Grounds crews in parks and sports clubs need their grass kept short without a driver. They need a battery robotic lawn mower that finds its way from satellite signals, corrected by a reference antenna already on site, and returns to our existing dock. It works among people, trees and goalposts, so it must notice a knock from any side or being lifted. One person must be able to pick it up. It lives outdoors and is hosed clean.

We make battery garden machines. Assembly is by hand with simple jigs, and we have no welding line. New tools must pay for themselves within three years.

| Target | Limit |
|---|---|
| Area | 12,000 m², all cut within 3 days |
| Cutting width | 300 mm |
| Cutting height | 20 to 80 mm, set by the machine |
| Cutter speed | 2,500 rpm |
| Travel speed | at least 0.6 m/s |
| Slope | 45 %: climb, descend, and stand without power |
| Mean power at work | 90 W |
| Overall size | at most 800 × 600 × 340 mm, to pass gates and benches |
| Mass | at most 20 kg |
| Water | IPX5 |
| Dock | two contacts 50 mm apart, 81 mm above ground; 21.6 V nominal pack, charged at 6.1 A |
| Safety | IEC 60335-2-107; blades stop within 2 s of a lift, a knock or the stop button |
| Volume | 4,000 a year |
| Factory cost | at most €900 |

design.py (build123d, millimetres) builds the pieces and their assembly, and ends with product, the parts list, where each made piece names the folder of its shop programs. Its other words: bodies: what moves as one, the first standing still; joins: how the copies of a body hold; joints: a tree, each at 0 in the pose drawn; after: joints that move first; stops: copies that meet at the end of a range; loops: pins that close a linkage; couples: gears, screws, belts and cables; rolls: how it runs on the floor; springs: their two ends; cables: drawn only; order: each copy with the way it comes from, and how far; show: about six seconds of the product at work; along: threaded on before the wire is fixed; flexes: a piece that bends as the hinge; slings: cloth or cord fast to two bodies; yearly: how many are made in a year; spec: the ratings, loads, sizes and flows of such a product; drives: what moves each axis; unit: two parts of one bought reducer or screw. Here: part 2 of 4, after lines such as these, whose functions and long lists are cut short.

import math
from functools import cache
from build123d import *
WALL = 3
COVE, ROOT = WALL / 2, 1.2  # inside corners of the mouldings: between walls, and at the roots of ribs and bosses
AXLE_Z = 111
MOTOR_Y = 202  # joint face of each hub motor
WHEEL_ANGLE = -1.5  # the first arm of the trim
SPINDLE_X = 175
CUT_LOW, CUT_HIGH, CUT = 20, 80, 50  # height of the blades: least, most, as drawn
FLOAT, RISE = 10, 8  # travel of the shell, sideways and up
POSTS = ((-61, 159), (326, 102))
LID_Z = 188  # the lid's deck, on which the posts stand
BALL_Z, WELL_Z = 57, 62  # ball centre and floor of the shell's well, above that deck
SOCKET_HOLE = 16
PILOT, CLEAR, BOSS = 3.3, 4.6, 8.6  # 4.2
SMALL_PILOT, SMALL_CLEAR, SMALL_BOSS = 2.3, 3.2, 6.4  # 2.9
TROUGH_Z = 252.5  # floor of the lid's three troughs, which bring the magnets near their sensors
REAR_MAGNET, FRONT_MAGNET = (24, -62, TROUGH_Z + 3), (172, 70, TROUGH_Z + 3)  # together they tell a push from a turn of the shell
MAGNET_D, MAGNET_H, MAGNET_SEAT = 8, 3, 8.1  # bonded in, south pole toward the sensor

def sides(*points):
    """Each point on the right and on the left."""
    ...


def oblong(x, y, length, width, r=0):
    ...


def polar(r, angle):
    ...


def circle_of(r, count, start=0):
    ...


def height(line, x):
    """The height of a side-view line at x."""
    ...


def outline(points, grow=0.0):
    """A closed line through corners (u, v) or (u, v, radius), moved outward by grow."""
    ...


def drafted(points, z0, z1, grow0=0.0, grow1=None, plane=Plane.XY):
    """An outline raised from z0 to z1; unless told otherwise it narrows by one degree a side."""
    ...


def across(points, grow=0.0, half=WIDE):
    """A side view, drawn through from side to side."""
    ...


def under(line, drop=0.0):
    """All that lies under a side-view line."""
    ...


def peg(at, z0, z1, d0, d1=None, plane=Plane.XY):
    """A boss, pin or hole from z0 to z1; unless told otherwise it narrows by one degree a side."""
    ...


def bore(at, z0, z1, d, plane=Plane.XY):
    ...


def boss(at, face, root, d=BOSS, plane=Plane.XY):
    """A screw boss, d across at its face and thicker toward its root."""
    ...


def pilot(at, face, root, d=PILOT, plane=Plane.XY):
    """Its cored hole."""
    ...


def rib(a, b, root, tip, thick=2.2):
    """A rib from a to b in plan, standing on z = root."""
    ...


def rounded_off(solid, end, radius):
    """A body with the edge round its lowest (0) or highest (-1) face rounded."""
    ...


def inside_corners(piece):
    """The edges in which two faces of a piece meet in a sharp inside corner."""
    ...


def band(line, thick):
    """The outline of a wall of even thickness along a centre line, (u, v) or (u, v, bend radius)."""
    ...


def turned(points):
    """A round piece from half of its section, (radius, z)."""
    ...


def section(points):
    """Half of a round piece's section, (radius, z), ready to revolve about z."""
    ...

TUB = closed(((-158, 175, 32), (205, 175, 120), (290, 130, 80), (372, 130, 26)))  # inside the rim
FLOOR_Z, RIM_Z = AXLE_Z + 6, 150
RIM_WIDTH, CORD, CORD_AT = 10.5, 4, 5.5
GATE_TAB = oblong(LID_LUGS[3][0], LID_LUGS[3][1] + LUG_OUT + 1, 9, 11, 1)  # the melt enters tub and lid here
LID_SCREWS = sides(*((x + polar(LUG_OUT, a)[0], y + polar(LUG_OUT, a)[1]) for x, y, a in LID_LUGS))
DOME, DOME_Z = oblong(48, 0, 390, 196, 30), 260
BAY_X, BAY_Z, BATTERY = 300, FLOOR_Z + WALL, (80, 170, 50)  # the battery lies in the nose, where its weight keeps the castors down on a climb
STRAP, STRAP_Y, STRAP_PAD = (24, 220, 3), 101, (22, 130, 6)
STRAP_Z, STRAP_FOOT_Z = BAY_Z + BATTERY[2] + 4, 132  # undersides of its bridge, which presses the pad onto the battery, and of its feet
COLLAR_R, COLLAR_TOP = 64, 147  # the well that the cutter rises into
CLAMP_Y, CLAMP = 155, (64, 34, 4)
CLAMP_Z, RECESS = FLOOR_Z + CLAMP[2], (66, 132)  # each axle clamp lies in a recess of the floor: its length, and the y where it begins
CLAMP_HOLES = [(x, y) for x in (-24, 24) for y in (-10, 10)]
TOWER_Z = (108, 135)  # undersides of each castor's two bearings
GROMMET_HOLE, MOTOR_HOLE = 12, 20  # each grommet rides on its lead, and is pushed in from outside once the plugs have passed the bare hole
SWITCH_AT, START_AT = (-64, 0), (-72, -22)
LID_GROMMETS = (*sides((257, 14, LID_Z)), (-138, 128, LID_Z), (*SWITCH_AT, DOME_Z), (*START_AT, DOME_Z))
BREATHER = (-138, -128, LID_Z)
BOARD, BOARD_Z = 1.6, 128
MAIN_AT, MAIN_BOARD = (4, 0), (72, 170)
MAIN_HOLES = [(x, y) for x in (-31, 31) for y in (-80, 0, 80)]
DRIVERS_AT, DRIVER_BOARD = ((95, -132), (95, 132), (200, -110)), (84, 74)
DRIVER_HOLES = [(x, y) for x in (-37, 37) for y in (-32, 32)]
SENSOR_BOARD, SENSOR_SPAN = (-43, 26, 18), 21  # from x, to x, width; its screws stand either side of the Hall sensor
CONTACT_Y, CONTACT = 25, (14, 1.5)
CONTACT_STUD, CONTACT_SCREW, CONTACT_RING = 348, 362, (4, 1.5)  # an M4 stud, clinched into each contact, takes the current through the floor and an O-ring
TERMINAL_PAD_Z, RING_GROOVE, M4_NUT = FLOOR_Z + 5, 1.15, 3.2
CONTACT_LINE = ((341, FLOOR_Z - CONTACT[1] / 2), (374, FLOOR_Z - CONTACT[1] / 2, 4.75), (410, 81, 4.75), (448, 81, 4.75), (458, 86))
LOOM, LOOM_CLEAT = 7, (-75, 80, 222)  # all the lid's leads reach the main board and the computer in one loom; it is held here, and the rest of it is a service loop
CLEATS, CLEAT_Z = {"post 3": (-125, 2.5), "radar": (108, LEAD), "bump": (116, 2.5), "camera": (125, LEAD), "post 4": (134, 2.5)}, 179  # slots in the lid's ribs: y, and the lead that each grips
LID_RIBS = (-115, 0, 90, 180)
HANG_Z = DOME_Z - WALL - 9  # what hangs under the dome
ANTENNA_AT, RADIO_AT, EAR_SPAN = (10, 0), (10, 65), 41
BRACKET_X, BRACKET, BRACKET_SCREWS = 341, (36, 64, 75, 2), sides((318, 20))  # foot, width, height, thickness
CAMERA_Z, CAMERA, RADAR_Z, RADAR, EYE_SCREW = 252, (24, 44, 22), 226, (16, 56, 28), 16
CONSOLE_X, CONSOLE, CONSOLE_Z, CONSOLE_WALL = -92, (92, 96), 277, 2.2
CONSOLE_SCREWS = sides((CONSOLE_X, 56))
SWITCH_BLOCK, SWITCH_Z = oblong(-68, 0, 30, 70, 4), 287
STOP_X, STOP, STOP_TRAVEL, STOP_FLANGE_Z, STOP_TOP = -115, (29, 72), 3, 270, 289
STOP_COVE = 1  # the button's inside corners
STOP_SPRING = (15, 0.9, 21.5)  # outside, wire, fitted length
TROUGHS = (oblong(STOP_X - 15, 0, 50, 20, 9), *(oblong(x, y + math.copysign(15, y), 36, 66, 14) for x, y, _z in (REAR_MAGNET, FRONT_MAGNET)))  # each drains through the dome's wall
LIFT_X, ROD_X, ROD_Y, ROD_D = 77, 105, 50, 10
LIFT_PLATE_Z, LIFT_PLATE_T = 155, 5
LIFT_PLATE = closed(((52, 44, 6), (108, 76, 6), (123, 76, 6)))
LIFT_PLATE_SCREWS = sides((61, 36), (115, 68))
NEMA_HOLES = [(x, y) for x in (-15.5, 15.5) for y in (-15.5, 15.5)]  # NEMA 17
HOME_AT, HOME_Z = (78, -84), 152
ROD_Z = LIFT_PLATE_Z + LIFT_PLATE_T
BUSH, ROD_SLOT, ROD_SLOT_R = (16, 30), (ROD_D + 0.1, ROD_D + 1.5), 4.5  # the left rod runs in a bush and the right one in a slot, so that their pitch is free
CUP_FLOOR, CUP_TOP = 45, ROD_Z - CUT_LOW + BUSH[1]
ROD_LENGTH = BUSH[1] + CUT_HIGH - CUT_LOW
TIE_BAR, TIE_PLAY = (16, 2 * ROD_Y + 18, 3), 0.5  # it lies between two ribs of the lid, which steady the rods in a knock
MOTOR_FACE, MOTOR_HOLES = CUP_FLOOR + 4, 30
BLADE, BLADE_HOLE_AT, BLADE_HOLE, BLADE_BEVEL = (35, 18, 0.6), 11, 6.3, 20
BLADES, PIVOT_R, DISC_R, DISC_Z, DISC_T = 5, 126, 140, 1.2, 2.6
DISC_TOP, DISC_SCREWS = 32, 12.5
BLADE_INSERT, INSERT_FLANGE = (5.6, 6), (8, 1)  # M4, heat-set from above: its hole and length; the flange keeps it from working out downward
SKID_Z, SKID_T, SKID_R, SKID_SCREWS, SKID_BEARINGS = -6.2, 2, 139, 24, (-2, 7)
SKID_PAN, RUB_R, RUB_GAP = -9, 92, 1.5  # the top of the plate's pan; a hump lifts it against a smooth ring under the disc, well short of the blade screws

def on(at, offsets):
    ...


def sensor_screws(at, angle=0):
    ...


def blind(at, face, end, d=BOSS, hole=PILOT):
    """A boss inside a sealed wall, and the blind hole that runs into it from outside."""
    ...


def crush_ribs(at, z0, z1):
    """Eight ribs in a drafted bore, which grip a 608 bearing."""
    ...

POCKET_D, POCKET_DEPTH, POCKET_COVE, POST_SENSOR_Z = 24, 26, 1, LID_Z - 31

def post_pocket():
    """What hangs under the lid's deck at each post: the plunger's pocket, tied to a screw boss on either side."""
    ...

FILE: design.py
def make_lid():
    posts, pocket = sides(*POSTS), post_pocket()
    post_screws = [p for at in posts for p in sensor_screws(at)]
    sealed = [blind(p, LID_Z, LID_Z - 12.5) for p in BRACKET_SCREWS] + [blind(p, DOME_Z, DOME_Z - 11.5) for p in CONSOLE_SCREWS]
    hung = sensor_screws((STOP_X, 0), 90) + sensor_screws(REAR_MAGNET) + sensor_screws(FRONT_MAGNET) + on(ANTENNA_AT, circle_of(EAR_SPAN, 2)) + on(RADIO_AT, circle_of(EAR_SPAN, 2))
    cleat_x, cleat_y, cleat_z = LOOM_CLEAT
    with BuildPart() as lid:
        add(drafted(TUB, RIM_Z, RIM_Z + WALL, RIM_WIDTH))
        add([peg(p, RIM_Z, RIM_Z + WALL, 11) for p in LID_SCREWS])
        add(rounded_off(drafted(TUB, RIM_Z + 1, LID_Z, WALL + 0.5), -1, 4))
        add(rounded_off(drafted(DOME, LID_Z - 1, DOME_Z, 2.5, 0), -1, 6))
        fillet(inside_corners(lid), COVE)
        add(rounded_off(drafted(TUB, RIM_Z - 1, LID_Z - WALL, 0.5), -1, COVE), mode=Mode.SUBTRACT)
        add(rounded_off(drafted(DOME, LID_Z - WALL - 1, DOME_Z - WALL, 2.6 - WALL, 0.1 - WALL), -1, 3) - [drafted(t, DOME_Z, TROUGH_Z - 2.5, 2.7) for t in TROUGHS], mode=Mode.SUBTRACT)
        add([rib((x, s * 100), (x, s * 176), LID_Z - 1, LID_Z - 13) for s in (-1, 1) for x in LID_RIBS] + [rib((268, -143), (268, 143), LID_Z - 2, LID_Z - 11)])
        add(rib((cleat_x, cleat_y - 12), (cleat_x, 97), DOME_Z - WALL + 0.1, cleat_z - 5, 2.6))
        add([rib((x, -30), (x, 30), DOME_Z - 1, ROD_Z + ROD_LENGTH + 0.5, 2.4) for x in (ROD_X + s * (TIE_BAR[0] / 2 + TIE_PLAY + 1.2) for s in (-1, 1))])
        add([b for b, _hole in sealed] + [boss(p, HANG_Z, DOME_Z - 1, SMALL_BOSS) for p in hung])
        fillet(inside_corners(lid), ROOT)
        add([Pos(*p) * pocket for p in posts] + [drafted(GATE_TAB, RIM_Z, RIM_Z + WALL)])
        add([drafted(oblong(x, y, 4, d - 0.1), LID_Z - 13, CLEAT_Z + d / 2, 0.1, 0) for x in LID_RIBS[1:] for y, d in CLEATS.values()], mode=Mode.SUBTRACT)
        add(drafted(oblong(cleat_x, cleat_y, 4, LOOM - 0.1), cleat_z - 5, cleat_z + LOOM / 2, 0.1, 0), mode=Mode.SUBTRACT)
        add([rounded_off(drafted(t, DOME_Z + 1, TROUGH_Z, 0.15), 0, ROOT) for t in TROUGHS], mode=Mode.SUBTRACT)
        add([rounded_off(peg(p, LID_Z, LID_Z - POCKET_DEPTH, POCKET_D + 0.6, POCKET_D), 0, POCKET_COVE) for p in posts], mode=Mode.SUBTRACT)
        add([pilot(p, LID_Z, LID_Z - 19, SMALL_PILOT) for p in post_screws] + [pilot(p, POST_SENSOR_Z, POST_SENSOR_Z + 9.5, SMALL_PILOT) for p in post_screws], mode=Mode.SUBTRACT)
        add([hole for _b, hole in sealed] + [pilot(p, HANG_Z, DOME_Z - WALL + 0.6, SMALL_PILOT) for p in hung], mode=Mode.SUBTRACT)
        add([bore(p, RIM_Z, RIM_Z + WALL, CLEAR + 0.4) for p in LID_SCREWS], mode=Mode.SUBTRACT)
        add([bore(p, p[2], p[2] - WALL, GROMMET_HOLE) for p in (*LID_GROMMETS, BREATHER)], mode=Mode.SUBTRACT)
    return lid.part


def cord_seal(rim, d):
    path = outline(rim, CORD_AT)
    with BuildPart() as cord:
        with BuildSketch(Plane(path @ 0, z_dir=path % 0)):
            Circle(d / 2)
        sweep(path=path)
    return cord.part


def plate(points, thick, holes=()):
    """A flat piece on z = 0 with round holes (x, y, d)."""
    with BuildPart() as flat:
        with BuildSketch():
            add(Face(outline(points)))
            for x, y, d in holes:
                with Locations((x, y)):
                    Circle(d / 2, mode=Mode.SUBTRACT)
        extrude(amount=thick)
    return flat.part


STRAP_LEG, STRAP_BEND, STRAP_HOLE = BATTERY[1] / 2 + 2, 1.5 * STRAP[2], 5.5  # its legs hold the battery's ends
STRAP_HALF = ((STRAP_LEG, STRAP_Z - STRAP_FOOT_Z, STRAP_BEND), (STRAP_LEG, 0, STRAP_BEND), (STRAP[1] / 2, 0))
STRAP_LINE = (*((-p[0], *p[1:]) for p in STRAP_HALF[::-1]), *STRAP_HALF)
PAD_FLAT = (oblong(0, 0, *STRAP_PAD[:2], 4), STRAP_PAD[2])
LIFT_PLATE_FLAT = (LIFT_PLATE, LIFT_PLATE_T, [(LIFT_X, 0, 22.2), *((*p, 3.6) for p in on((LIFT_X, 0), NEMA_HOLES)), *((*p, 5.3) for p in sides((ROD_X, ROD_Y))), *((*p, CLEAR + 0.4) for p in LIFT_PLATE_SCREWS)])
TIE_BAR_FLAT = (oblong(0, 0, *TIE_BAR[:2], 6), TIE_BAR[2], [(0, y, 5.5) for y in (-ROD_Y, ROD_Y)])
SKID_HOLES = [*((*p, SMALL_CLEAR + 0.2) for p in circle_of(SKID_SCREWS, 3)), (*polar(PIVOT_R, 36), 11)]  # the last one reaches the blade screws


def make_battery_strap():
    """It runs along x; z = 0 is the underside of its feet."""
    with BuildPart() as strap:
        add(Pos(Z=STRAP[2] / 2) * across(band(STRAP_LINE, STRAP[2]), half=STRAP[0] / 2))
        add([bore((x, 0), 0, STRAP[2], STRAP_HOLE) for x in (-STRAP_Y, STRAP_Y)], mode=Mode.SUBTRACT)
    return strap.part


def make_battery_pad():
    return plate(*PAD_FLAT)


def make_lift_plate():
    return plate(*LIFT_PLATE_FLAT)


def make_tie_bar():
    return plate(*TIE_BAR_FLAT)


def make_main_board():
    return plate(oblong(0, 0, *MAIN_BOARD, 3), BOARD, [(*p, SMALL_CLEAR) for p in MAIN_HOLES])


def make_driver_board():
    return plate(oblong(0, 0, *DRIVER_BOARD, 3), BOARD, [(*p, SMALL_CLEAR) for p in DRIVER_HOLES])


SENSOR_OUTLINE = oblong((SENSOR_BOARD[0] + SENSOR_BOARD[1]) / 2, 0, SENSOR_BOARD[1] - SENSOR_BOARD[0], SENSOR_BOARD[2], 2)


def make_sensor_board():
    return plate(SENSOR_OUTLINE, BOARD, [(*p, SMALL_CLEAR) for p in sensor_screws((0, 0))])


def make_bump_board():
    return plate(SENSOR_OUTLINE, BOARD, [(*p, SMALL_CLEAR) for p in sensor_screws((0, 0))])


CONTACT_HOLES = ((CONTACT_STUD, 0, 4), (CONTACT_SCREW, 0, SMALL_CLEAR))


def make_charge_contact():
    with BuildPart() as contact:
        add(across(band(CONTACT_LINE, CONTACT[1]), half=CONTACT[0] / 2))
        add([bore((x, y), FLOOR_Z - 2, FLOOR_Z + 1, d) for x, y, d in CONTACT_HOLES], mode=Mode.SUBTRACT)
    return contact.part


BRACKET_LINE = ((BRACKET_X - BRACKET[0], LID_Z + 1), (BRACKET_X - 1, LID_Z + 1, 3), (BRACKET_X - 1, LID_Z + BRACKET[2]))
BRACKET_HOLES = [(y, z, 3.4 if y else 10) for z in (CAMERA_Z, RADAR_Z) for y in (-EYE_SCREW, 0, EYE_SCREW)]


def make_camera_bracket():
    with BuildPart() as bracket:
        add(across(band(BRACKET_LINE, BRACKET[3]), half=BRACKET[1] / 2))
        add([bore(p, LID_Z - 1, LID_Z + 3, CLEAR) for p in BRACKET_SCREWS], mode=Mode.SUBTRACT)
        add([bore((y, z), BRACKET_X - 3, BRACKET_X + 1, d, Plane.YZ) for y, z, d in BRACKET_HOLES], mode=Mode.SUBTRACT)
    return bracket.part


# ================================================================ console
def make_console():
    base, mouth, w = oblong(CONSOLE_X, 0, *CONSOLE, 10), oblong(STOP_X, 0, STOP[0], STOP[1] + 0.6, 5), CONSOLE_WALL  # pressed at one end, the button rocks
    with BuildPart() as console:
        add(rounded_off(drafted(base, DOME_Z, CONSOLE_Z), -1, 3))
        add(rounded_off(drafted(SWITCH_BLOCK, CONSOLE_Z - 1, SWITCH_Z, 0.5, -0.3), -1, 2))
        add([drafted(oblong(x, math.copysign(abs(y) - 3, y), 13, 18, 5), DOME_Z, DOME_Z + WALL) for x, y in CONSOLE_SCREWS])
        add(drafted(base, DOME_Z, CONSOLE_Z - w, -w), mode=Mode.SUBTRACT)
        add(drafted(mouth, CONSOLE_Z - 1, STOP_FLANGE_Z, 2.1))  # guides the stop button
        fillet(inside_corners(console), w / 2)
        add(rounded_off(drafted(SWITCH_BLOCK, CONSOLE_Z - w - 1, SWITCH_Z - w, 0.5 - w, -0.2 - w), -1, 0.5), mode=Mode.SUBTRACT)  # the switches' nuts turn clear of this corner
        add(drafted(mouth, STOP_FLANGE_Z, CONSOLE_Z, 0.25, 0.18), mode=Mode.SUBTRACT)
        add(drafted(mouth, STOP_FLANGE_Z, STOP_FLANGE_Z + STOP_COVE, STOP_COVE, 0), mode=Mode.SUBTRACT)  # leads the button in, and clears the root of its flange
        add([bore(p, SWITCH_Z - w - 1, SWITCH_Z, 12.2) for p in (SWITCH_AT, START_AT)] + [bore(p, DOME_Z, DOME_Z + WALL, CLEAR) for p in CONSOLE_SCREWS], mode=Mode.SUBTRACT)
    return console.part


def make_stop_button():
    cap, seat, foot = oblong(STOP_X, 0, *STOP, 5), TROUGH_Z + STOP_SPRING[2], TROUGH_Z + STOP_TRAVEL
    slope = ((STOP_X - 20, 275), (STOP_X + 3, STOP_TOP, 5), (STOP_X + 20, STOP_TOP))
    with BuildPart() as button:
        add(drafted(cap, STOP_FLANGE_Z - 1, STOP_TOP + 1, 0, -0.2) & under(slope))
        add(drafted(cap, STOP_FLANGE_Z - 2, STOP_FLANGE_Z, 2))
        add(drafted(cap, STOP_FLANGE_Z - 2, STOP_TOP, -2, -2.2) & under(slope, 2.3), mode=Mode.SUBTRACT)
        add([boss((STOP_X, 0), foot, STOP_TOP, 11.6) & under(slope, 1), rib((STOP_X, 1 - STOP[1] / 2), (STOP_X, STOP[1] / 2 - 1), STOP_TOP - 3, seat, 1.6)])
        fillet(inside_corners(button), STOP_COVE)
        add(peg((STOP_X, 0), foot, STOP_TOP, 7.6) & under(slope, 2.3), mode=Mode.SUBTRACT)
        add(bore((STOP_X, 0), foot, foot + MAGNET_H, MAGNET_SEAT), mode=Mode.SUBTRACT)
    return button.part


def coil(outside, wire, length):
    with BuildPart() as spring:
        with BuildSketch():
            Circle(outside / 2)
            Circle(outside / 2 - wire, mode=Mode.SUBTRACT)
        extrude(amount=length)
    return spring.part


def make_stop_spring():
    return coil(*STOP_SPRING)


# ================================================================ hub motor and wheel: z points outboard from the motor's joint face
STATOR_D, YOKE_D, STACK = 124, 80, (3, 27)  # 5.5 N m asks 9.5 kPa in the air gap
STATOR_HUB, WEB_Z = (13, 30), 16.5  # the brake is screwed to the web, inside the yoke
BRAKE, BRAKE_SCREWS, BRAKE_DISC = (45, 78, 22), circle_of(28, 3, 30), (66, 34.5, 2)  # bore, outside, length; the friction disc: outside, z, thickness
BRAKE_HEX = 36  # across the flats of the housing's boss, which turns that disc
RING_ID, RING_OD, RING_FLANGE, RING_Z = 130, 136, 141, (-3, 29)
CASE_R, CASE_SCREW_R, LUG_R, LUG_H, ARMS = 78, 74.5, 81, 12, 5
BARREL_R = RING_OD / 2 + 3.4  # the housing's outside, on which the wheel is centred
CASE_SCREWS, WHEEL_SCREWS = circle_of(CASE_SCREW_R, ARMS, 180 / ARMS), circle_of(LUG_R, ARMS)
INNER_BEARING_Z, OUTER_BEARING_Z, SEAL_Z, PLATE_BACK = -12, 33, -20, -5.5  # 6001 bearings, 12 x 22 x 7 seal
BEARING_SEAT = 13.99  # radius: the turning outer rings are pressed in
AXLE_ENDS, AXLE_BORE, AXLE_FLATS = (-68, 40.6), 6.5, 10
LEAD_SLOT, LEAD_Z = (-3.4, 12.2, 6), 10  # from, to, width: the lead bends out of the bore here, and runs to the stator at that z
KEY = (5, 16, 3)  # DIN 6885 A 5 x 5 x 16, and its depth in the axle
CIRCLIP_GROOVE = (13.4, 1.1)  # DIN 471 14 x 1
RIM_R, TREAD_R, LUG_TIP_R, TREAD_Z, LUGS = 100, 103, AXLE_Z, (4, 38), 22
FACE = ((93, 38), (44, 50))  # the wheel's conical face
TRIM_TIP, TRIM_VALLEY, TRIM_T = (93, 11.5), (68.5, 22.5), 2.4  # radius and half angle
TRIM_LIP = ((5.5, 1.8), (8.5, 0.9))  # the two steps of the wheel's lip round the trim: width, height
ARM_DISH = (6, 60, 0.8)  # in each arm: its border, the radius where it runs out, its depth at the tip
CAP_D, CAP_SKIRT, CAP_FINGER, CAP_SLOT = 83, 76, 16, 2.5


def hexagon(flats, r):
    return tuple((*p, r) for p in circle_of(flats / math.sqrt(3), 6))


def make_motor_housing(stock=0.0):
    """stock: what the casting has for turning."""
    cast = stock * 0.06  # the cored faces draw
    seat, ring, z, ring_end = BEARING_SEAT - stock, RING_OD / 2 - stock, OUTER_BEARING_Z, RING_Z[1] + 0.5 - stock
    mouth = ((seat + 0.5, z), (seat, z + 0.5)) if not stock else ((seat, z),)
    lead = ((ring, 0.5), (ring + 0.5, 0)) if not stock else ((ring, -stock),)
    with BuildPart() as housing:
        revolve(section(((CASE_R, -stock), (CASE_R - 0.15, 3.5), (BARREL_R, 3.5, 1), (BARREL_R - 0.6, 34.5, 3), (44, 34.5, 1.5), (43.7, 42.8, 2), (17.9, 42.8), (17, 44.5, 1), (0, 44.5), (0, 42), (10.8, 42), (11.2, z + 8 - stock),
                         (seat - cast * 8, z + 8 - stock), *mouth[::-1], (17.2, z), (17.5, 40), (40.8, 40, 1), (41.2, 31.7, 1), (62.3, 31.7, 0.8), (62.5, ring_end), (ring - cast * 18, ring_end), *lead)), Axis.Z)
        add([drafted(hexagon(BRAKE_HEX, 2), *span) - bore((0, 0), z - 1, z + 8, 32) for span in ((z, z + 0.6, -0.6, 0), (z + 0.6, 40.5, 0, 0.13))])
        add([peg(p, -stock, LUG_H, 12.4, 11.6) for p in WHEEL_SCREWS] + [peg(p, 1, 10, 7, 6.4) for p in CASE_SCREWS])
        add([rib(polar(ring + 1.5, a), polar(LUG_R, a), -stock, LUG_H - 1, 5) for a in range(0, 360, 360 // ARMS)])
        add([rib(polar(ring + 1.5, a), polar(CASE_SCREW_R, a), 1, 9.9, 6) for a in range(180 // ARMS, 360, 360 // ARMS)])
        if stock:
            add([peg(p, -stock, LUG_H, 3.9, 3.1) for p in WHEEL_SCREWS], mode=Mode.SUBTRACT)
        else:
            add([bore(p, 0, LUG_H, 5) for p in WHEEL_SCREWS] + [bore(p, 0, 10, 3) for p in CASE_SCREWS], mode=Mode.SUBTRACT)
    return housing.part


def make_end_plate(stock=0.0):
    cast, dish = stock * 0.06, RING_ID / 2 - 4
    seat, seal, recess, z = BEARING_SEAT - stock, 11 - stock, RING_FLANGE / 2 + 0.02 - stock, INNER_BEARING_Z
    mouth = ((seat + 0.5, z + 8), (seat, z + 7.5)) if not stock else ((seat, z + 8),)
    lead = ((recess + 0.4, 0), (recess, -0.4)) if not stock else ((recess, stock),)
    with BuildPart() as cover:
        revolve(section(((CASE_R, stock), *lead, (recess - cast * 5, RING_Z[0] + stock), (dish + 4 + stock * 4 / 3.5, RING_Z[0] + stock), (dish, -6.5, 2), (17.6, -6.5, 1), (17.3, z + 8), *mouth, (seat - cast * 10, z + stock), (seal, z + stock), (seal - cast * 10, SEAL_Z),
                         (14.1, SEAL_Z, 1), (14.4, -14.5, 1), (17.3, -14.5, 1.5), (17.6, -9, 1.5), (dish + 1, -9, 3), (dish + 5, PLATE_BACK, 2), (CASE_R - 0.2, PLATE_BACK))), Axis.Z)
        add([rib(polar(16.5, a), polar(dish + 3.5, a), -7, -4.2, 3) for a in range(0, 360, 60)])
        if not stock:
            add([bore(p, PLATE_BACK, 0, 3.4) for p in CASE_SCREWS], mode=Mode.SUBTRACT)
    return cover.part


HUB_RING, REBATE_Z, RING_FIT = (137, 1.5), RING_Z[0] + RING_GROOVE, (RING_OD + 0.09) / 2  # the O-ring lies in a rebate of the flange; the housing is warmed to take the ring
RING_SECTION = ((RING_ID / 2, RING_Z[0]), (HUB_RING[0] / 2, RING_Z[0]), (HUB_RING[0] / 2, REBATE_Z), (RING_FLANGE / 2, REBATE_Z), (RING_FLANGE / 2, 0), (RING_FIT, 0), (RING_FIT, RING_Z[1] - 0.6), (RING_OD / 2 - 0.3, RING_Z[1]), (RING_ID / 2 + 0.4, RING_Z[1]), (RING_ID / 2, RING_Z[1] - 0.4))


def make_rotor_ring():
    return turned(RING_SECTION)


SHOULDER_Z = OUTER_BEARING_Z - 0.2  # end play, so that the screws never preload the bearings
AXLE_OUTLINE = ((5.3, AXLE_ENDS[0]), (6, AXLE_ENDS[0] + 1.5), (6, INNER_BEARING_Z + 8), (8.25, INNER_BEARING_Z + 8), (8.25, STATOR_HUB[0]), (7, STATOR_HUB[0]), (7, SHOULDER_Z - 0.4), (6.6, SHOULDER_Z), (6, SHOULDER_Z), (6, AXLE_ENDS[1] - 0.5), (5.5, AXLE_ENDS[1]))
FLAT_Z, FLAT_LENGTH, KEY_Z, BORE_END = CLAMP_Y - MOTOR_Y, CLAMP[1] + 0.2, sum(STATOR_HUB) / 2, 3


def make_axle():
    point = AXLE_BORE / 2 / math.tan(math.radians(70))
    with BuildPart() as axle:
        revolve(section(((AXLE_BORE / 2, AXLE_ENDS[0]), *AXLE_OUTLINE, (0, AXLE_ENDS[1]), (0, BORE_END + point), (AXLE_BORE / 2, BORE_END))), Axis.Z)
        revolve(section(oblong(CIRCLIP_GROOVE[0] / 2 + 1, STATOR_HUB[1] + CIRCLIP_GROOVE[1] / 2, 2, CIRCLIP_GROOVE[1])), Axis.Z, mode=Mode.SUBTRACT)
        with Locations(*[(0, side * (AXLE_FLATS / 2 + 2), FLAT_Z) for side in (-1, 1)]):
            Box(14, 4, FLAT_LENGTH, mode=Mode.SUBTRACT)
        with BuildSketch(Plane.ZX.offset(7 - KEY[2])):
            with Locations((KEY_Z, 0)):
                SlotOverall(KEY[1], KEY[0])
        extrude(amount=5, mode=Mode.SUBTRACT)
        with BuildSketch(Plane.ZX):
            with Locations(((LEAD_SLOT[0] + LEAD_SLOT[1]) / 2, 0)):
                SlotOverall(LEAD_SLOT[1] - LEAD_SLOT[0], LEAD_SLOT[2])
        extrude(amount=10, mode=Mode.SUBTRACT)
    return axle.part


NIP = 0.3  # the axle's lower flat stands so far out of the slot, and the cap's screws squeeze it
SLOT_W, SLOT_FLOOR = 12.1, AXLE_Z + AXLE_FLATS / 2 - CLAMP_Z
CLAMP_FOOT = SLOT_FLOOR - AXLE_FLATS + NIP
CAP_HOLES, CAP_TAP = [(x, y) for x in (-11.5, 11.5) for y in (-10, 10)], 11  # M4
AXLE_CAP_FLAT = (oblong(0, 0, 34, CLAMP[1], 4), 5, [(*p, 4.5) for p in CAP_HOLES])


def make_axle_clamp(stock=0.0):
    """z = 0 lies against the tub; the axle's upper flat bears on the slot's floor. stock: what the casting has for milling."""
    foot, half, floor = CLAMP_FOOT - stock, SLOT_W / 2 - stock, SLOT_FLOOR - stock
    with BuildPart() as clamp:
        add(drafted(oblong(0, 0, *CLAMP[:2], 5), 0, -CLAMP[2], 0, -0.15))
        add(drafted(oblong(0, 0, 19.5, CLAMP[1] - 0.3, 1.5), -CLAMP[2] + 0.5, CLAMP_FOOT - 1, 0, -0.4))
        add([peg(p, -CLAMP[2] + 0.5, CLAMP_FOOT - 1, 10, 9.2) for p in CAP_HOLES])
        add(drafted(oblong(0, 0, 60, 3.4), -2, -15, 0, -0.4) & across(((-30, -2), (30, -2), (30, -CLAMP[2]), (8, -14), (-8, -14), (-30, -CLAMP[2]))))
        split(bisect_by=Plane.XY.offset(foot))
        add(across(((-half, foot), (stock - half, floor), (half - stock, floor), (half, foot))), mode=Mode.SUBTRACT)
        add([peg(p, 0, -CLAMP[2], 5.6, 5.2) for p in CLAMP_HOLES], mode=Mode.SUBTRACT)
        if not stock:
            add([bore(p, foot, z, d) for p in CAP_HOLES for z, d in ((0, 3.3), (foot + CAP_TAP, 4))], mode=Mode.SUBTRACT)
    return clamp.part


def make_axle_cap():
    return plate(*AXLE_CAP_FLAT)


def face_line(lift):
    """The wheel's outer face from the rim inward, raised by lift."""
    return ((RIM_R + 5, FACE[0][1] + lift), (FACE[0][0], FACE[0][1] + lift, 12), (FACE[1][0], FACE[1][1] + lift, 8), (0, FACE[1][1] + lift))


def under_face(lift):
    return turned((*face_line(lift), (0, 0), (RIM_R + 5, 0)))


STAR = tuple((*polar(r, 360 * k / ARMS + a), fillet_r) for k in range(ARMS) for r, a, fillet_r in ((TRIM_VALLEY[0], -TRIM_VALLEY[1], 9), (TRIM_TIP[0], -TRIM_TIP[1], 9), (TRIM_TIP[0] + 1, 0, 50), (TRIM_TIP[0], TRIM_TIP[1], 9), (TRIM_VALLEY[0], TRIM_VALLEY[1], 9)))
WHEEL_WALL, WHEEL_SEAT = 2.8, LUG_H + 3


def make_wheel():
    with BuildPart() as wheel:
        add(peg((0, 0), TREAD_Z[0], 55, 2 * RIM_R, 2 * RIM_R - 1) & under_face(0))
        room = peg((0, 0), TREAD_Z[0], 55, 2 * (RIM_R - WHEEL_WALL), 2 * (RIM_R - WHEEL_WALL) - 1) & under_face(-WHEEL_WALL)
        inner = [Rot(Z=a) * boss((LUG_R, 0), LUG_H, 52, 15) for a in range(0, 360, 360 // ARMS)] + [boss((0, 0), 20, 52, 2 * BARREL_R + 5) - pilot((0, 0), 20, 52, 2 * BARREL_R)]
        inner += [rib(polar(BARREL_R + 0.8 if k % 2 else LUG_R, 180 * k / ARMS), polar(RIM_R, 180 * k / ARMS), 52, 22, 2.2) for k in range(2 * ARMS)]
        add(room - inner, mode=Mode.SUBTRACT)
        fillet(inside_corners(wheel), ROOT)
        for wide, high in TRIM_LIP:
            add(((drafted(STAR, 30, 56, wide + 0.25, wide - 0.25) - drafted(STAR, 29, 57, 0.3, 0.7)) & peg((0, 0), 30, 56, 2 * RIM_R - 6) & under_face(high)) - under_face(-1))
        add([rounded_off(peg(p, WHEEL_SEAT, 56, 9.6, 10.4), 0, 0.5) for p in WHEEL_SCREWS] + [bore(p, LUG_H, WHEEL_SEAT, 5.5) for p in WHEEL_SCREWS], mode=Mode.SUBTRACT)
        add(bore((0, 0), 44, 52, CAP_SKIRT + 0.2), mode=Mode.SUBTRACT)
    return wheel.part


def make_tread():
    low, high = TREAD_Z
    middle, taper = (low + high) / 2, 0.5 / (55 - low)
    lug = ((TREAD_R - 1, -4), (LUG_TIP_R - 0.2, -1.7, 0.8), (LUG_TIP_R - 0.2, 1.7, 0.8), (TREAD_R - 1, 4))
    with BuildPart() as tread:
        revolve(section(((RIM_R, low), (TREAD_R - 0.2, low), (TREAD_R, middle), (TREAD_R - 0.2, high), (RIM_R - (high - low) * taper, high))), Axis.Z)
        for end, start in ((low, 0), (high, 0.5)):  # two staggered rows
            one = drafted(lug, middle, end, 0.2, 0)
            add([Rot(Z=-90 - WHEEL_ANGLE + 360 * (k + start) / LUGS) * one for k in range(LUGS)])
    return tread.part


def make_wheel_trim():
    border, start, deep = ARM_DISH
    floor = [(r, height(FACE[::-1], r) + TRIM_T - drop) for r, drop in ((start - 9, -deep * 9 / (TRIM_TIP[0] - start)), (TRIM_TIP[0], deep))]
    with BuildPart() as trim:
        add(drafted(STAR, 30, 56, 0.1, -0.3) & under_face(TRIM_T))
        add(drafted(STAR, 30, 56, -border - 0.3, -border + 0.3) & turned((*floor, (floor[1][0], 55), (floor[0][0], 55))), mode=Mode.SUBTRACT)
        add(under_face(0), mode=Mode.SUBTRACT)
        for p in WHEEL_SCREWS:  # hollow pegs that plug the screw wells
            add((peg(p, 32, 44, 9.98, 10.22) - peg(p, 32, 44, 7.4)) & under_face(0.5))
        add(bore((0, 0), 44, 56, CAP_SKIRT + 1.4), mode=Mode.SUBTRACT)
    return trim.part


def make_hub_cap():
    top, r, under_wheel = FACE[1][1] + TRIM_T, CAP_SKIRT / 2, FACE[1][1] - WHEEL_WALL
    end = under_wheel - 3
    barb = turned(((r - 1, under_wheel - 0.1), (r + 0.5, under_wheel - 0.1), (r + 0.5, under_wheel - 0.6), (r - 0.15, end), (r - 1, end)))
    with BuildPart() as cap:
        revolve(section(((0, top + 4.4), (20, top + 4.4, 300), (CAP_D / 2 - 0.2, top + 3, 2), (CAP_D / 2, top), (r, top), (r - 0.15, end), (r - 1.25, end), (r - 1.4, top + 1, 1), (20, top + 2.2, 300), (0, top + 2.2))), Axis.Z)
        add(barb & drafted(oblong(0, 0, CAP_D, CAP_FINGER + 1), end - 1, top, 0, 0))
        add([drafted(oblong(0, side * (CAP_FINGER + CAP_SLOT) / 2, CAP_D, CAP_SLOT), top, end - 1, 0, 0.15) for side in (-1, 1)], mode=Mode.SUBTRACT)  # frees the two fingers
    return cap.part


# ================================================================ castor: z up from the floor, the wheel trails toward -x
CASTOR_R, CASTOR_W, TRAIL = 42, 28, 25
FORK_T, FORK_W, FORK_Z, FORK_BEND, PIN_HOLE = 3, 40, 96, 3, 8.2
FORK_CROWN, FORK_EYE = (-22, 16), 11
SHIM, CASTOR_SPACER = (8.2, 12, 0.8), (8.2, 12, 18)  # between each leg and its bearing's inner ring, and between the two inner rings
CASTOR_HUB = CASTOR_SPACER[2] / 2 + 7
CASTOR_BEARINGS = (-CASTOR_HUB, CASTOR_HUB - 7)
STEM_TOP = TOWER_Z[1] + 7.1
STEM_OUTLINE = ((3.2, FORK_Z - 10), (4, FORK_Z - 9.2), (4, FORK_Z), (6, FORK_Z), (6, TOWER_Z[0]), (3.99, TOWER_Z[0]), (3.99, STEM_TOP - 0.4), (3.6, STEM_TOP))
FORK_KNEE = FORK_Z - FORK_T - FORK_BEND - 4
FORK_LEG = ((FORK_CROWN[0], FORK_KNEE, 6), (-TRAIL - FORK_EYE - 2, CASTOR_R - FORK_EYE, 9), (-TRAIL + FORK_EYE - 3, CASTOR_R - FORK_EYE, 9), (FORK_CROWN[1], FORK_KNEE, 6))


def make_castor_fork():
    half, mid = (FORK_W - FORK_T) / 2, FORK_Z - FORK_T / 2
    with BuildPart() as fork:
        add(drafted(band(((-half, 20), (-half, mid, FORK_BEND + FORK_T / 2), (half, mid, FORK_BEND + FORK_T / 2), (half, 20)), FORK_T), -50, 30, 0, 0, Plane.YZ))
        add(across(((FORK_CROWN[0], FORK_Z + 1), *FORK_LEG, (FORK_CROWN[1], FORK_Z + 1))), mode=Mode.INTERSECT)
        add([bore((0, 0), FORK_Z - 5, FORK_Z + 1, PIN_HOLE), bore((-TRAIL, CASTOR_R), -30, 30, PIN_HOLE, Plane.XZ)], mode=Mode.SUBTRACT)
    return fork.part


def make_castor_stem():
    return turned(((0, STEM_OUTLINE[0][1]), *STEM_OUTLINE, (2, STEM_TOP), (2, STEM_TOP - 11), (1.65, STEM_TOP - 11), (1.65, STEM_TOP - 14), (0, STEM_TOP - 15)))


def make_castor_wheel():
    """Smooth on its outer side, ribbed on the other; it runs on two sealed 608 bearings."""
    half, hub, seat = CASTOR_W / 2, CASTOR_HUB, CASTOR_HUB - 7
    with BuildPart() as wheel:
        revolve(section(((11.25, -hub), (13.6, -hub), (14.1, half - 3, 1), (CASTOR_R - 3.3, half - 3, 4), (CASTOR_R - 2.9, -half), (CASTOR_R, -half), (CASTOR_R - 0.3, half, 7), (14.4, half), (14, hub),
                         (11.25, hub), (11.15, seat), (10.1, seat), (9.9, -seat), (11.15, -seat))), Axis.Z)
        add([rib(polar(12.6, a), polar(CASTOR_R - 2, a), half - 2, 2 - half, 2) & peg((0, 0), -half, half, 2 * CASTOR_R - 3, 2 * CASTOR_R - 7) for a in range(0, 360, 60)])
        add(crush_ribs((0, 0), 0.3 - hub, -seat) + crush_ribs((0, 0), seat, hub - 0.3))
    return wheel.part


def make_dust_cap():
    return turned(((0, 2), (13.5, 2, 1), (13.6, 0), (11.5, 0), (11.45, -3.2), (10.9, -4), (9.9, -4), (9.8, 0.4), (0, 0.4)))


# ================================================================ cutter: z up from the blades' underside
def carriage_at(p):
    return p[0] - SPINDLE_X, p[1]


NUT_HOLES, LEAD_EXIT, CUP_D = circle_of(8, 4, 45), 146, (93.4, 90.6)
BUSH_SEAT, MOTOR_RING = BUSH[0] + 0.05, (70, 2)  # the bush is bonded in; the O-ring seals round the motor's screws
BELLOWS_T, BELLOWS_FOLDS, CUFF = 1.4, 3, 11
FOOT_REBATE = (40, 1.1)  # under the cup, from this radius outward: the bellows' foot is squeezed by a fifth in it
FOOT_RING = (46, 3, [(0, 0, 46), *((*p, 4.5) for p in circle_of(MOTOR_HOLES, 6))])  # radius, thickness, holes
GUARD_Z = CUP_FLOOR - FOOT_RING[1]


def rod_slot(grow0, grow1):
    return drafted(oblong(*carriage_at((ROD_X, -ROD_Y)), *ROD_SLOT, ROD_SLOT_R), CUP_TOP, CUP_TOP - BUSH[1], grow0, grow1)


def lead_notch():
    """The motor's lead leaves the cup here."""
    return drafted(((2, CUP_TOP + 1), (4, LEAD_EXIT - 5, 4), (16, LEAD_EXIT - 5, 4), (18, CUP_TOP + 1)), 35, 55, 0, 0, Plane.XZ)

def make_motor_cup(stock=0.0):
    """stock: what the moulding has in the bore for the bush, which is reamed, and in the slot, which is milled."""
    rods, nut, magnet, low = [carriage_at(p) for p in sides((ROD_X, ROD_Y))], carriage_at((LIFT_X, 0)), carriage_at(HOME_AT), CUP_TOP - BUSH[1]
    with BuildPart() as cup:
        add(drafted(((-12, 44), (-68, 65, 10), (-86, 59, 10), (-112, 14, 12), (-106, -92, 7), (-90, -92, 7), (-66, -63, 10), (-12, -44)), CUP_TOP, CUP_TOP - WALL))
        add(peg((0, 0), CUP_TOP, CUP_FLOOR, *CUP_D))
        add([rod_slot(3.4, 2.9), peg(rods[1], CUP_TOP, low, BUSH[0] + 6), peg(magnet, CUP_TOP, low - 3, 12.6)])
        add([rib(p, (-20, math.copysign(39, p[1])), CUP_TOP - 1, low + 6, 2.4) for p in rods] + [rib(rods[0], magnet, CUP_TOP - 1, low + 6, 2.4)])
        add([drafted(band((p, (nut[0] - 8, math.copysign(15, p[1]), 4), (-40, math.copysign(15, p[1]))), 2.4), CUP_TOP - 1, low + 6, 0, -0.25) for p in rods])  # from each rod past the nut to the cup
        fillet(inside_corners(cup), ROOT)
        add(rounded_off(peg((0, 0), CUP_TOP, MOTOR_FACE, 88, 85.3), 0, COVE), mode=Mode.SUBTRACT)
        add(lead_notch(), mode=Mode.SUBTRACT)
        add([rod_slot(-stock, -2.5 * stock), peg(rods[1], CUP_TOP, low, BUSH_SEAT - 2 * stock, BUSH_SEAT - 5 * stock)], mode=Mode.SUBTRACT)
        r, deep = FOOT_REBATE
        revolve(section(((r, CUP_FLOOR), (r + 10, CUP_FLOOR), (r + 10, CUP_FLOOR + deep), (r + 0.1, CUP_FLOOR + deep, 0.6))), Axis.Z, mode=Mode.SUBTRACT)
        groove = MOTOR_RING[0] / 2
        revolve(section(((groove - 0.03, MOTOR_FACE), (groove + 2.68, MOTOR_FACE), (groove + 2.65, MOTOR_FACE - 1.5, 0.4), (groove, MOTOR_FACE - 1.5, 0.4))), Axis.Z, mode=Mode.SUBTRACT)
        add([bore(magnet, low - 3, low, MAGNET_SEAT), peg(magnet, CUP_TOP, low, 7.6, 6.6)], mode=Mode.SUBTRACT)
        add([bore(nut, CUP_TOP - WALL, CUP_TOP, 10.6), *(bore(p, CUP_TOP - WALL, CUP_TOP, 3.5) for p in on(nut, NUT_HOLES))], mode=Mode.SUBTRACT)
        add([bore((0, 0), CUP_FLOOR, MOTOR_FACE, 26.1), *(bore(p, CUP_FLOOR, MOTOR_FACE, 4.5) for p in circle_of(MOTOR_HOLES, 6))], mode=Mode.SUBTRACT)
    return cup.part


ROD_TAP = 10  # M5, both ends


def make_guide_rod():
    r = ROD_D / 2
    end = ((0, ROD_TAP + 4.8), (2.1, ROD_TAP + 3.5), (2.1, ROD_TAP), (2.5, ROD_TAP), (2.5, 0), (r - 0.4, 0), (r, 0.4))
    return turned((*end, *((x, ROD_LENGTH - z) for x, z in end[::-1])))


def make_foot_ring():
    """The motor's screws draw it onto the bellows' foot, so the chassis stays sealed with the guard off."""
    r, thick, holes = FOOT_RING
    with BuildPart() as flat:
        with BuildSketch():
            Circle(r)
            for x, y, d in holes:
                with Locations((x, y)):
                    Circle(d / 2, mode=Mode.SUBTRACT)
        extrude(amount=thick)
    return flat.part


GUARD_LINE = ((21, GUARD_Z - WALL / 2), (53, GUARD_Z - WALL / 2, 4), (65, 26, 8), (156.6, 23, 6), (157.4, -4))
GUARD_MOUTH = ((-180, 19), (-80, 19, 10), (-38, -6), (38, -6), (80, 19, 10), (180, 19))  # open ahead and behind, so that the grass meets the blades upright; a ramped cheek stays at each side


def make_blade_guard():
    with BuildPart() as guard:
        revolve(section(band(GUARD_LINE, WALL)), Axis.Z)
        add([rib(polar(62, a), polar(148, a), 23, 33, 2.2) & turned(((58, 32), (150, 26), (150, 23.5), (65, 26))) for a in range(15, 360, 30)])
        add(under(GUARD_MOUTH), mode=Mode.SUBTRACT)
        add([bore(p, GUARD_Z - 4, GUARD_Z, 4.5 if k % 2 else 8.6) for k, p in enumerate(circle_of(MOTOR_HOLES, 6))], mode=Mode.SUBTRACT)
    return guard.part


def make_cutter_bellows():
    """Its foot is clamped between the foot ring and the cup, its cuff in the tub's collar; z from the floor, at the drawn cutting height."""
    foot, top, r = CUT + CUP_FLOOR + FOOT_REBATE[1] - BELLOWS_T / 2, COLLAR_TOP + BELLOWS_T / 2, COLLAR_R + 0.2 - BELLOWS_T / 2
    step = (top - foot - CUFF) / (2 * BELLOWS_FOLDS + 1)
    folds = [(46 if k % 2 else 66, foot + step * (k + 1), 1.2) for k in range(2 * BELLOWS_FOLDS)]
    return turned(band(((41, foot), (50, foot, 2), *folds, (r, top - CUFF, 1.5), (r, top, 0.9), (COLLAR_R + 3, top)), BELLOWS_T))


DISC_BORE = 12.1


def make_cutting_disc():
    middle, rub = DISC_Z + DISC_T / 2, SKID_PAN + RUB_GAP
    ripples = [(r, middle + rise, 22) for r, rise in ((42, 6.8), (54, 8.8), (66, 4.3), (79, 6.3), (RUB_R, 1.8), (104, 3.3), (115, 0))]
    with BuildPart() as disc:
        revolve(section(band(((DISC_BORE / 2, DISC_TOP - DISC_T / 2), (20.4, DISC_TOP - DISC_T / 2, 1.8), (21, middle + 12, 7), *ripples, (DISC_R, middle)), DISC_T)), Axis.Z)
        revolve(section(((RUB_R - 1.1, middle + 2), (RUB_R - 0.9, rub, 0.7), (RUB_R + 0.9, rub, 0.7), (RUB_R + 1.1, middle + 2))), Axis.Z)
        add([peg(p, DISC_Z + 1, DISC_Z + BLADE_INSERT[1], 11.6) for p in circle_of(PIVOT_R, BLADES)])
        fillet(inside_corners(disc), ROOT)
        crown = turned(((17, DISC_TOP - 1), (21.65, DISC_TOP - 3.5), (21.5, DISC_TOP + 5), (19.3, DISC_TOP + 5), (19.2, DISC_TOP, 1), (17, DISC_TOP)))
        add(crown - [rib(polar(15, a), polar(25, a), DISC_TOP + 6, DISC_TOP + 2.5, 7) for a in range(0, 360, 60)])  # notched
        add([bore(p, DISC_Z, DISC_Z + BLADE_INSERT[1], BLADE_INSERT[0]) for p in circle_of(PIVOT_R, BLADES)] + [bore(p, DISC_TOP - 3, DISC_TOP, 4.4) for p in circle_of(DISC_SCREWS, 3, 60)], mode=Mode.SUBTRACT)
    return disc.part


HUB_FLANGE, SET_SCREW_Z = (36, 9.5), DISC_TOP + 5
HUB_NOSE_Z, HUB_TOP = SKID_BEARINGS[1] + 7, DISC_TOP + HUB_FLANGE[1]
HUB_OUTLINE = ((5.6, HUB_NOSE_Z), (5.98, HUB_NOSE_Z + 0.4), (5.98, DISC_TOP), (HUB_FLANGE[0] / 2 - 0.4, DISC_TOP), (HUB_FLANGE[0] / 2, DISC_TOP + 0.4), (HUB_FLANGE[0] / 2, HUB_TOP))


def make_drive_hub():
    with BuildPart() as hub:
        revolve(section(((4, HUB_NOSE_Z), *HUB_OUTLINE, (4, HUB_TOP))), Axis.Z)
        add([bore(p, DISC_TOP, HUB_TOP, 4) for p in circle_of(DISC_SCREWS, 3, 60)], mode=Mode.SUBTRACT)
        add(bore((0, SET_SCREW_Z), 0, 20, 4, Plane.YZ), mode=Mode.SUBTRACT)
    return hub.part


BLADE_HOLES = ((0, 0, BLADE_HOLE), (BLADE[0] - 2 * BLADE_HOLE_AT, 0, BLADE_HOLE))
BLADE_OUTLINE = oblong(BLADE[0] / 2 - BLADE_HOLE_AT, 0, *BLADE[:2])


def make_blade():
    edge, land = BLADE[1] / 2, BLADE[2] / math.tan(math.radians(BLADE_BEVEL))
    with BuildPart() as blade:
        add(plate(BLADE_OUTLINE, BLADE[2], BLADE_HOLES))
        add(drafted(((-edge, 0), (edge, 0), (edge - land, BLADE[2]), (land - edge, BLADE[2])), -BLADE[0], BLADE[0], 0, 0, Plane.YZ), mode=Mode.INTERSECT)
    return blade.part


SKID_FLANGE = (SKID_SCREWS + 5, 2.5)


def make_skid_hub():
    low, high, top = SKID_BEARINGS[0] + 7, SKID_BEARINGS[1], SKID_BEARINGS[1] + 7
    with BuildPart() as hub:
        revolve(section(((11.35, SKID_Z), (SKID_FLANGE[0], SKID_Z), (SKID_FLANGE[0] - 0.1, SKID_Z + SKID_FLANGE[1]), (14, SKID_Z + SKID_FLANGE[1], 1), (13.6, top),
                         (11.25, top), (11.15, high), (9.7, high), (9.75, low), (11.15, low))), Axis.Z)
        add(crush_ribs((0, 0), SKID_BEARINGS[0], low) + crush_ribs((0, 0), high, top - 0.3))
        add([peg(p, SKID_Z + 1, SKID_Z + 11, SMALL_BOSS + 0.4) for p in circle_of(SKID_SCREWS, 3)] + [rib(polar(12.5, a), polar(SKID_SCREWS - 2, a), SKID_Z + 1, SKID_Z + 10) for a in range(0, 360, 60)])
        add([pilot(p, SKID_Z, SKID_Z + 11, SMALL_PILOT) for p in circle_of(SKID_SCREWS, 3)], mode=Mode.SUBTRACT)
    return hub.part


# A raised seat for the hub, the pan, and a rim that is turned up to ride over the ground
SKID_LINE = tuple((r, z - SKID_T / 2, *bend) for r, z, *bend in ((0, SKID_Z), (31, SKID_Z, 7), (39, SKID_PAN, 7), (SKID_R - 6, SKID_PAN, 7), (SKID_R + 8, SKID_PAN + 7)))


def make_skid_plate():
    with BuildPart() as skid:
        revolve(section(band(SKID_LINE, SKID_T)), Axis.Z)
        add(bore((0, 0), SKID_PAN - 5, 0, 2 * SKID_R), mode=Mode.INTERSECT)
        add([bore((x, y), SKID_PAN - 5, 0, d) for x, y, d in SKID_HOLES], mode=Mode.SUBTRACT)
    return skid.part


# ================================================================ shell post: z up from the lid's deck
FOOT_Z = 2.5 - POCKET_DEPTH
LIFT_SPRING = (21, 1, -FOOT_Z)
CAP_COVE = 0.8  # the cap's inside corners: the lift spring and the bellows' cuff seat clear of them
BEND_SPRING, BEND_COILS, BEND_SPRING_Z, SPIGOT, STUD_CORE = (15, 2.5, 28), 7, 10, 8, 5.4
STUD_Z = BEND_SPRING_Z + BEND_SPRING[2]
# Both spigots have a round thread (core, pitch) that the spring is screwed onto; it spreads the closed end coils, which locks them
SPRING_THREAD = (BEND_SPRING[0] - 2 * BEND_SPRING[1], round((BEND_SPRING[2] - 2 * BEND_SPRING[1]) / BEND_COILS, 1))
BALL_R, CAP_T, NECK = 6, 3, 12  # NECK: the stud's groove for the bellows
STUD_TOP, KEEPER = BALL_Z + 9.5, (3.2, 20, 1.25)  # a washer on the stud's top, wider than the shell's hole, carries the chassis when the mower is lifted by its shell
POST_RING = (26, 1.5)
SOCKET_TOP = (4.7, WELL_Z + 2.4)  # radius and height of the socket's upper mouth
PLUNGER_FLAT = 11  # lets the air by
PLUNGER_R, PLUNGER_FOOT_R = 6.8, 11.7  # still free in cap and pocket when the nylon has swollen in the wet
BEND_AT = BEND_SPRING_Z + BEND_SPRING[2] / 2
SWAY = round(math.degrees(math.asin(FLOAT / (BALL_Z - BEND_AT))), 1)


def make_plunger():
    foot, top, r = -POCKET_DEPTH, BEND_SPRING_Z + SPIGOT, SPRING_THREAD[0] / 2
    with BuildPart() as plunger:
        revolve(section(((MAGNET_SEAT / 2, foot), (PLUNGER_FOOT_R, foot + 0.1, POCKET_COVE), (PLUNGER_FOOT_R, FOOT_Z - 0.04), (PLUNGER_R, FOOT_Z + 0.04), (PLUNGER_R, BEND_SPRING_Z - 0.03),
                         (r, BEND_SPRING_Z), (r, top - 1), (r - 0.6, top - 0.06), (0, top), (0, top - 2.4), (2.5, top - 2.4), (2.6, 9), (3.4, 7), (3.75, foot + MAGNET_H), (MAGNET_SEAT / 2, foot + MAGNET_H))), Axis.Z)
        add(drafted(oblong(PLUNGER_FLAT + 1, 0, 2, 12), foot, FOOT_Z, 0, 0), mode=Mode.SUBTRACT)
    return plunger.part


def make_post_cap():
    groove = POST_RING[0] / 2
    with BuildPart() as cap:
        revolve(section(((7.22, FOOT_Z + RISE), (8.5, FOOT_Z + RISE), (8.7, 0, CAP_COVE), (17, 0), (16.9, CAP_T), (9.55, CAP_T, CAP_COVE), (9.5, CAP_T + 4), (7, CAP_T + 4))), Axis.Z)
        add([drafted(oblong(math.copysign(SENSOR_SPAN - 3, x), 0, 14, 10, 4), 0, CAP_T) for x, _y in sensor_screws((0, 0))])
        fillet(inside_corners(cap), COVE)
        revolve(section(((groove - 0.1, 0), (groove + 2.1, 0), (groove + 2.05, 1.15, 0.3), (groove - 0.05, 1.15, 0.3))), Axis.Z, mode=Mode.SUBTRACT)
        add([bore(p, 0, CAP_T, SMALL_CLEAR) for p in sensor_screws((0, 0))], mode=Mode.SUBTRACT)
    return cap.part


def make_ball_stud():
    low, r = STUD_Z - SPIGOT, SPRING_THREAD[0] / 2
    with BuildPart() as stud:
        revolve(section(((0, low), (r - 0.6, low), (r, low + 1), (r, STUD_Z), (NECK + 0.8, STUD_Z + 0.1), (NECK + 0.8, STUD_Z + 1.1), (NECK, STUD_Z + 1.2), (NECK, STUD_Z + 2.6),
                         (NECK + 1.6, STUD_Z + 2.7), (NECK + 1.6, STUD_Z + 3.7), (5.2, STUD_Z + 3.9), (3.6, BALL_Z - 4), (SMALL_BOSS / 2, STUD_TOP), (0, STUD_TOP))), Axis.Z)
        with Locations((0, 0, BALL_Z)):
            Sphere(BALL_R)
        add([peg((0, 0), low, BALL_Z - 7, STUD_CORE, 4.2), peg((0, 0), BALL_Z - 7, STUD_TOP, SMALL_PILOT + 0.1, SMALL_PILOT - 0.2)], mode=Mode.SUBTRACT)
    return stud.part


def make_post_bellows():
    folds = [(13.2 if k % 2 else 18.6, 10 + 3.4 * k, 1) for k in range(9)]
    return turned(band(((9.85, CAP_T + CAP_COVE), (9.85, CAP_T + 3.6, 0.9), *folds, (15, STUD_Z + 1.9, 1.5), (NECK - 0.25, STUD_Z + 1.9)), 1.2))


def make_ball_socket():
    r, under_well = SOCKET_HOLE / 2, WELL_Z - WALL
    with BuildPart() as socket:
        revolve(section(((0, BALL_Z - 3.5), (r - 1, BALL_Z - 3.5, 0.8), (r, BALL_Z), (r + 3.5, BALL_Z, 0.6), (r + 3.5, under_well), (r, under_well), (r, WELL_Z), (r + 1.8, WELL_Z), (r + 1.6, WELL_Z + 1.4, 0.6), (6, SOCKET_TOP[1], 3), (0, SOCKET_TOP[1]))), Axis.Z)
        add(peg((0, 0), BALL_Z + 3, SOCKET_TOP[1], 7.4, 2 * SOCKET_TOP[0]), mode=Mode.SUBTRACT)  # the stud's neck swings in it
        with Locations((0, 0, BALL_Z)):
            Sphere(BALL_R, mode=Mode.SUBTRACT)
    return socket.part


def make_lift_spring():
    return coil(*LIFT_SPRING)


def make_bending_spring():
    return coil(*BEND_SPRING)


# ================================================================ bought parts
def pan_screw(d, length):
    """Thread-forming, cross recess."""
    head, high = 0.95 * d, 0.83 * d
    with BuildPart() as screw:
        revolve(section(((0, -length), (0.1 * d, -length), (d / 2, 0.8 * d - length), (d / 2, 0), (head, 0), (head, 0.58 * high), (0.65 * head, high), (0, high))), Axis.Z)
        with Locations((0, 0, high)):
            Box(d, 0.2 * d, high, mode=Mode.SUBTRACT)
            Box(0.2 * d, d, high, mode=Mode.SUBTRACT)
    return screw.part


def socket_screw(d, length, head, high, key):
    with BuildPart() as screw:
        revolve(section(((0, -length), (0.38 * d, -length), (d / 2, 0.12 * d - length), (d / 2, 0), *head, (0, high))), Axis.Z)
        with BuildSketch(Plane.XY.offset(high)):
            RegularPolygon(key / 2, 6, major_radius=False)
        extrude(amount=-0.55 * high, mode=Mode.SUBTRACT)
    return screw.part


def cap_screw(d, length):
    """ISO 4762"""
    r = 0.75 * d + 0.5
    return socket_screw(d, length, ((r, 0), (r, 0.9 * d), (0.9 * r, d)), d, {3: 2.5, 4: 3, 5: 4}[d])


def button_screw(d, length):
    """ISO 7380"""
    r, high = 0.95 * d, 0.55 * d
    return socket_screw(d, length, ((r, 0), (r, 0.15 * high), (0.9 * r, 0.4 * high), (0.41 * r, high)), high, {3: 2, 4: 2.5, 5: 3}[d])


def shoulder_screw(d, length, m, thread, head, high):
    """z = 0 is the shoulder's end."""
    with BuildPart() as screw:
        revolve(section(((0, -thread), (m / 2 - 0.5, -thread), (m / 2, 0.5 - thread), (m / 2, 0), (d / 2, 0), (d / 2, length), (head / 2, length), (head / 2, length + high, 0.8), (0, length + high))), Axis.Z)
        with BuildSketch(Plane.XY.offset(length + high)):
            RegularPolygon(m / 3, 6, major_radius=False)
        extrude(amount=-0.6 * high, mode=Mode.SUBTRACT)
    return screw.part


def make_set_screw():
    with BuildPart() as screw:
        revolve(section(((0, -10), (1.55, -10), (2, -9.5), (2, 0), (0, 0))), Axis.Z)
        with BuildSketch():
            RegularPolygon(1, 6, major_radius=False)
        extrude(amount=-2.5, mode=Mode.SUBTRACT)
    return screw.part


def nut(d, flats, high, collar=0.0):
    with BuildPart() as piece:
        with BuildSketch():
            RegularPolygon(flats / 2, 6, major_radius=False)
        extrude(amount=high)
        if collar:
            add(peg((0, 0), high, high + collar, 0.94 * flats, 0.8 * flats))
        add(bore((0, 0), 0, high + collar, d), mode=Mode.SUBTRACT)
    return piece.part


def ring(inside, outside, high):
    return coil(outside, (outside - inside) / 2, high)


def make_blade_insert():
    """z = 0 is the underside of its flange. It is drawn at the root of its knurl, which is melted into the disc"""
    (d, length), (wide, high) = BLADE_INSERT, INSERT_FLANGE
    return turned(((2, high), (2, -length), (d / 2 + 0.04, -length), (d / 2 + 0.04, 0), (wide / 2, 0), (wide / 2, high)))


def make_contact_stud():
    """z = 0 is the contact's underside; its serrations are clinched into the strip."""
    return turned(((0, -0.8), (3, -0.8), (3, 0), (2.04, 0), (2.04, CONTACT[1]), (2, CONTACT[1]), (2, 17.5), (1.55, 18), (0, 18)))


RING_TERMINAL_HOLE, RING_TERMINAL_B, RING_TERMINAL_T = 4.3, 8.5, 0.8  # the ring: hole, outside, thickness
RING_TERMINAL_F, RING_TERMINAL_BARREL = 7, (4, 11.3)  # from the stud's axis to the barrel; the barrel: outside, length


def make_ring_terminal():
    d, length = RING_TERMINAL_BARREL
    with BuildPart() as terminal:
        with BuildSketch():
            Circle(RING_TERMINAL_B / 2)
            with Locations(((RING_TERMINAL_F + 0.6) / 2, 0)):
                Rectangle(RING_TERMINAL_F + 0.6, 0.85 * d)
            Circle(RING_TERMINAL_HOLE / 2, mode=Mode.SUBTRACT)
        extrude(amount=RING_TERMINAL_T)
        add(bore((0, d / 2 + 0.1), RING_TERMINAL_F, RING_TERMINAL_F + length, d, Plane.YZ))
    return terminal.part


def make_v_ring():
    """VA-10 as fitted: it grips the shaft, and its lip runs on the motor's spigot."""
    return turned(((4.8, 0), (7.4, 0), (8, 2.6), (6, 2.8), (8.2, 4.2), (8, 4.5), (7.6, 4.5), (4.8, 3.3)))


def bearing_ring(inside, outside, high):
    with BuildPart() as race:
        add(ring(inside, outside, high))
        chamfer(race.edges().filter_by(GeomType.CIRCLE), 0.3)
    return race.part


def o_ring(inside, cord):
    with BuildPart() as piece:
        Torus((inside + cord) / 2, cord / 2)
    return piece.part


def make_magnet():
    with BuildPart() as magnet:
        add(bore((0, 0), 0, MAGNET_H, MAGNET_D))
        chamfer(magnet.edges().filter_by(GeomType.CIRCLE), 0.15)
    return magnet.part


def make_shaft_seal():
    return turned(((10.6, 0), (11, 0.7), (11, 6.3), (10.6, 7), (9.7, 7), (9.6, 2), (8.1, 2), (8.4, 6.6), (7.6, 6.6), (6, 5), (7.4, 2), (7.5, 0)))


def make_circlip():
    with BuildPart() as clip:
        add(ring(CIRCLIP_GROOVE[0], 17.6, 1))
        with Locations((0, -8, 0)):
            Box(3.3, 6, 3, mode=Mode.SUBTRACT)
    return clip.part


PARALLEL_KEY_B = 5  # width
PARALLEL_KEY_H = 5  # height
PARALLEL_KEY_L = 16  # length over the round ends
PARALLEL_KEY_CHAMFER = 0.3  # chamfer of the long edges


def make_parallel_key_key():
    with BuildPart() as key:
        with BuildSketch():
            SlotOverall(PARALLEL_KEY_L, PARALLEL_KEY_B)
        extrude(amount=PARALLEL_KEY_H)
        chamfer(key.faces().sort_by(Axis.Z)[0].edges() + key.faces().sort_by(Axis.Z)[-1].edges(), PARALLEL_KEY_CHAMFER)
    return key.part


STATOR_SLOTS, POLES, SLOT_R, END_TURN = 27, 30, (44.5, 59), 3.5
BRAKE_LEAD_AT = (-9, 32)  # a hole in the web


def stator_slot(grow):
    return drafted(((SLOT_R[0], -2.5), (SLOT_R[1], -4.1), (SLOT_R[1], 4.1), (SLOT_R[0], 2.5)), STACK[0] - 1, STACK[1] + 1, grow, grow)
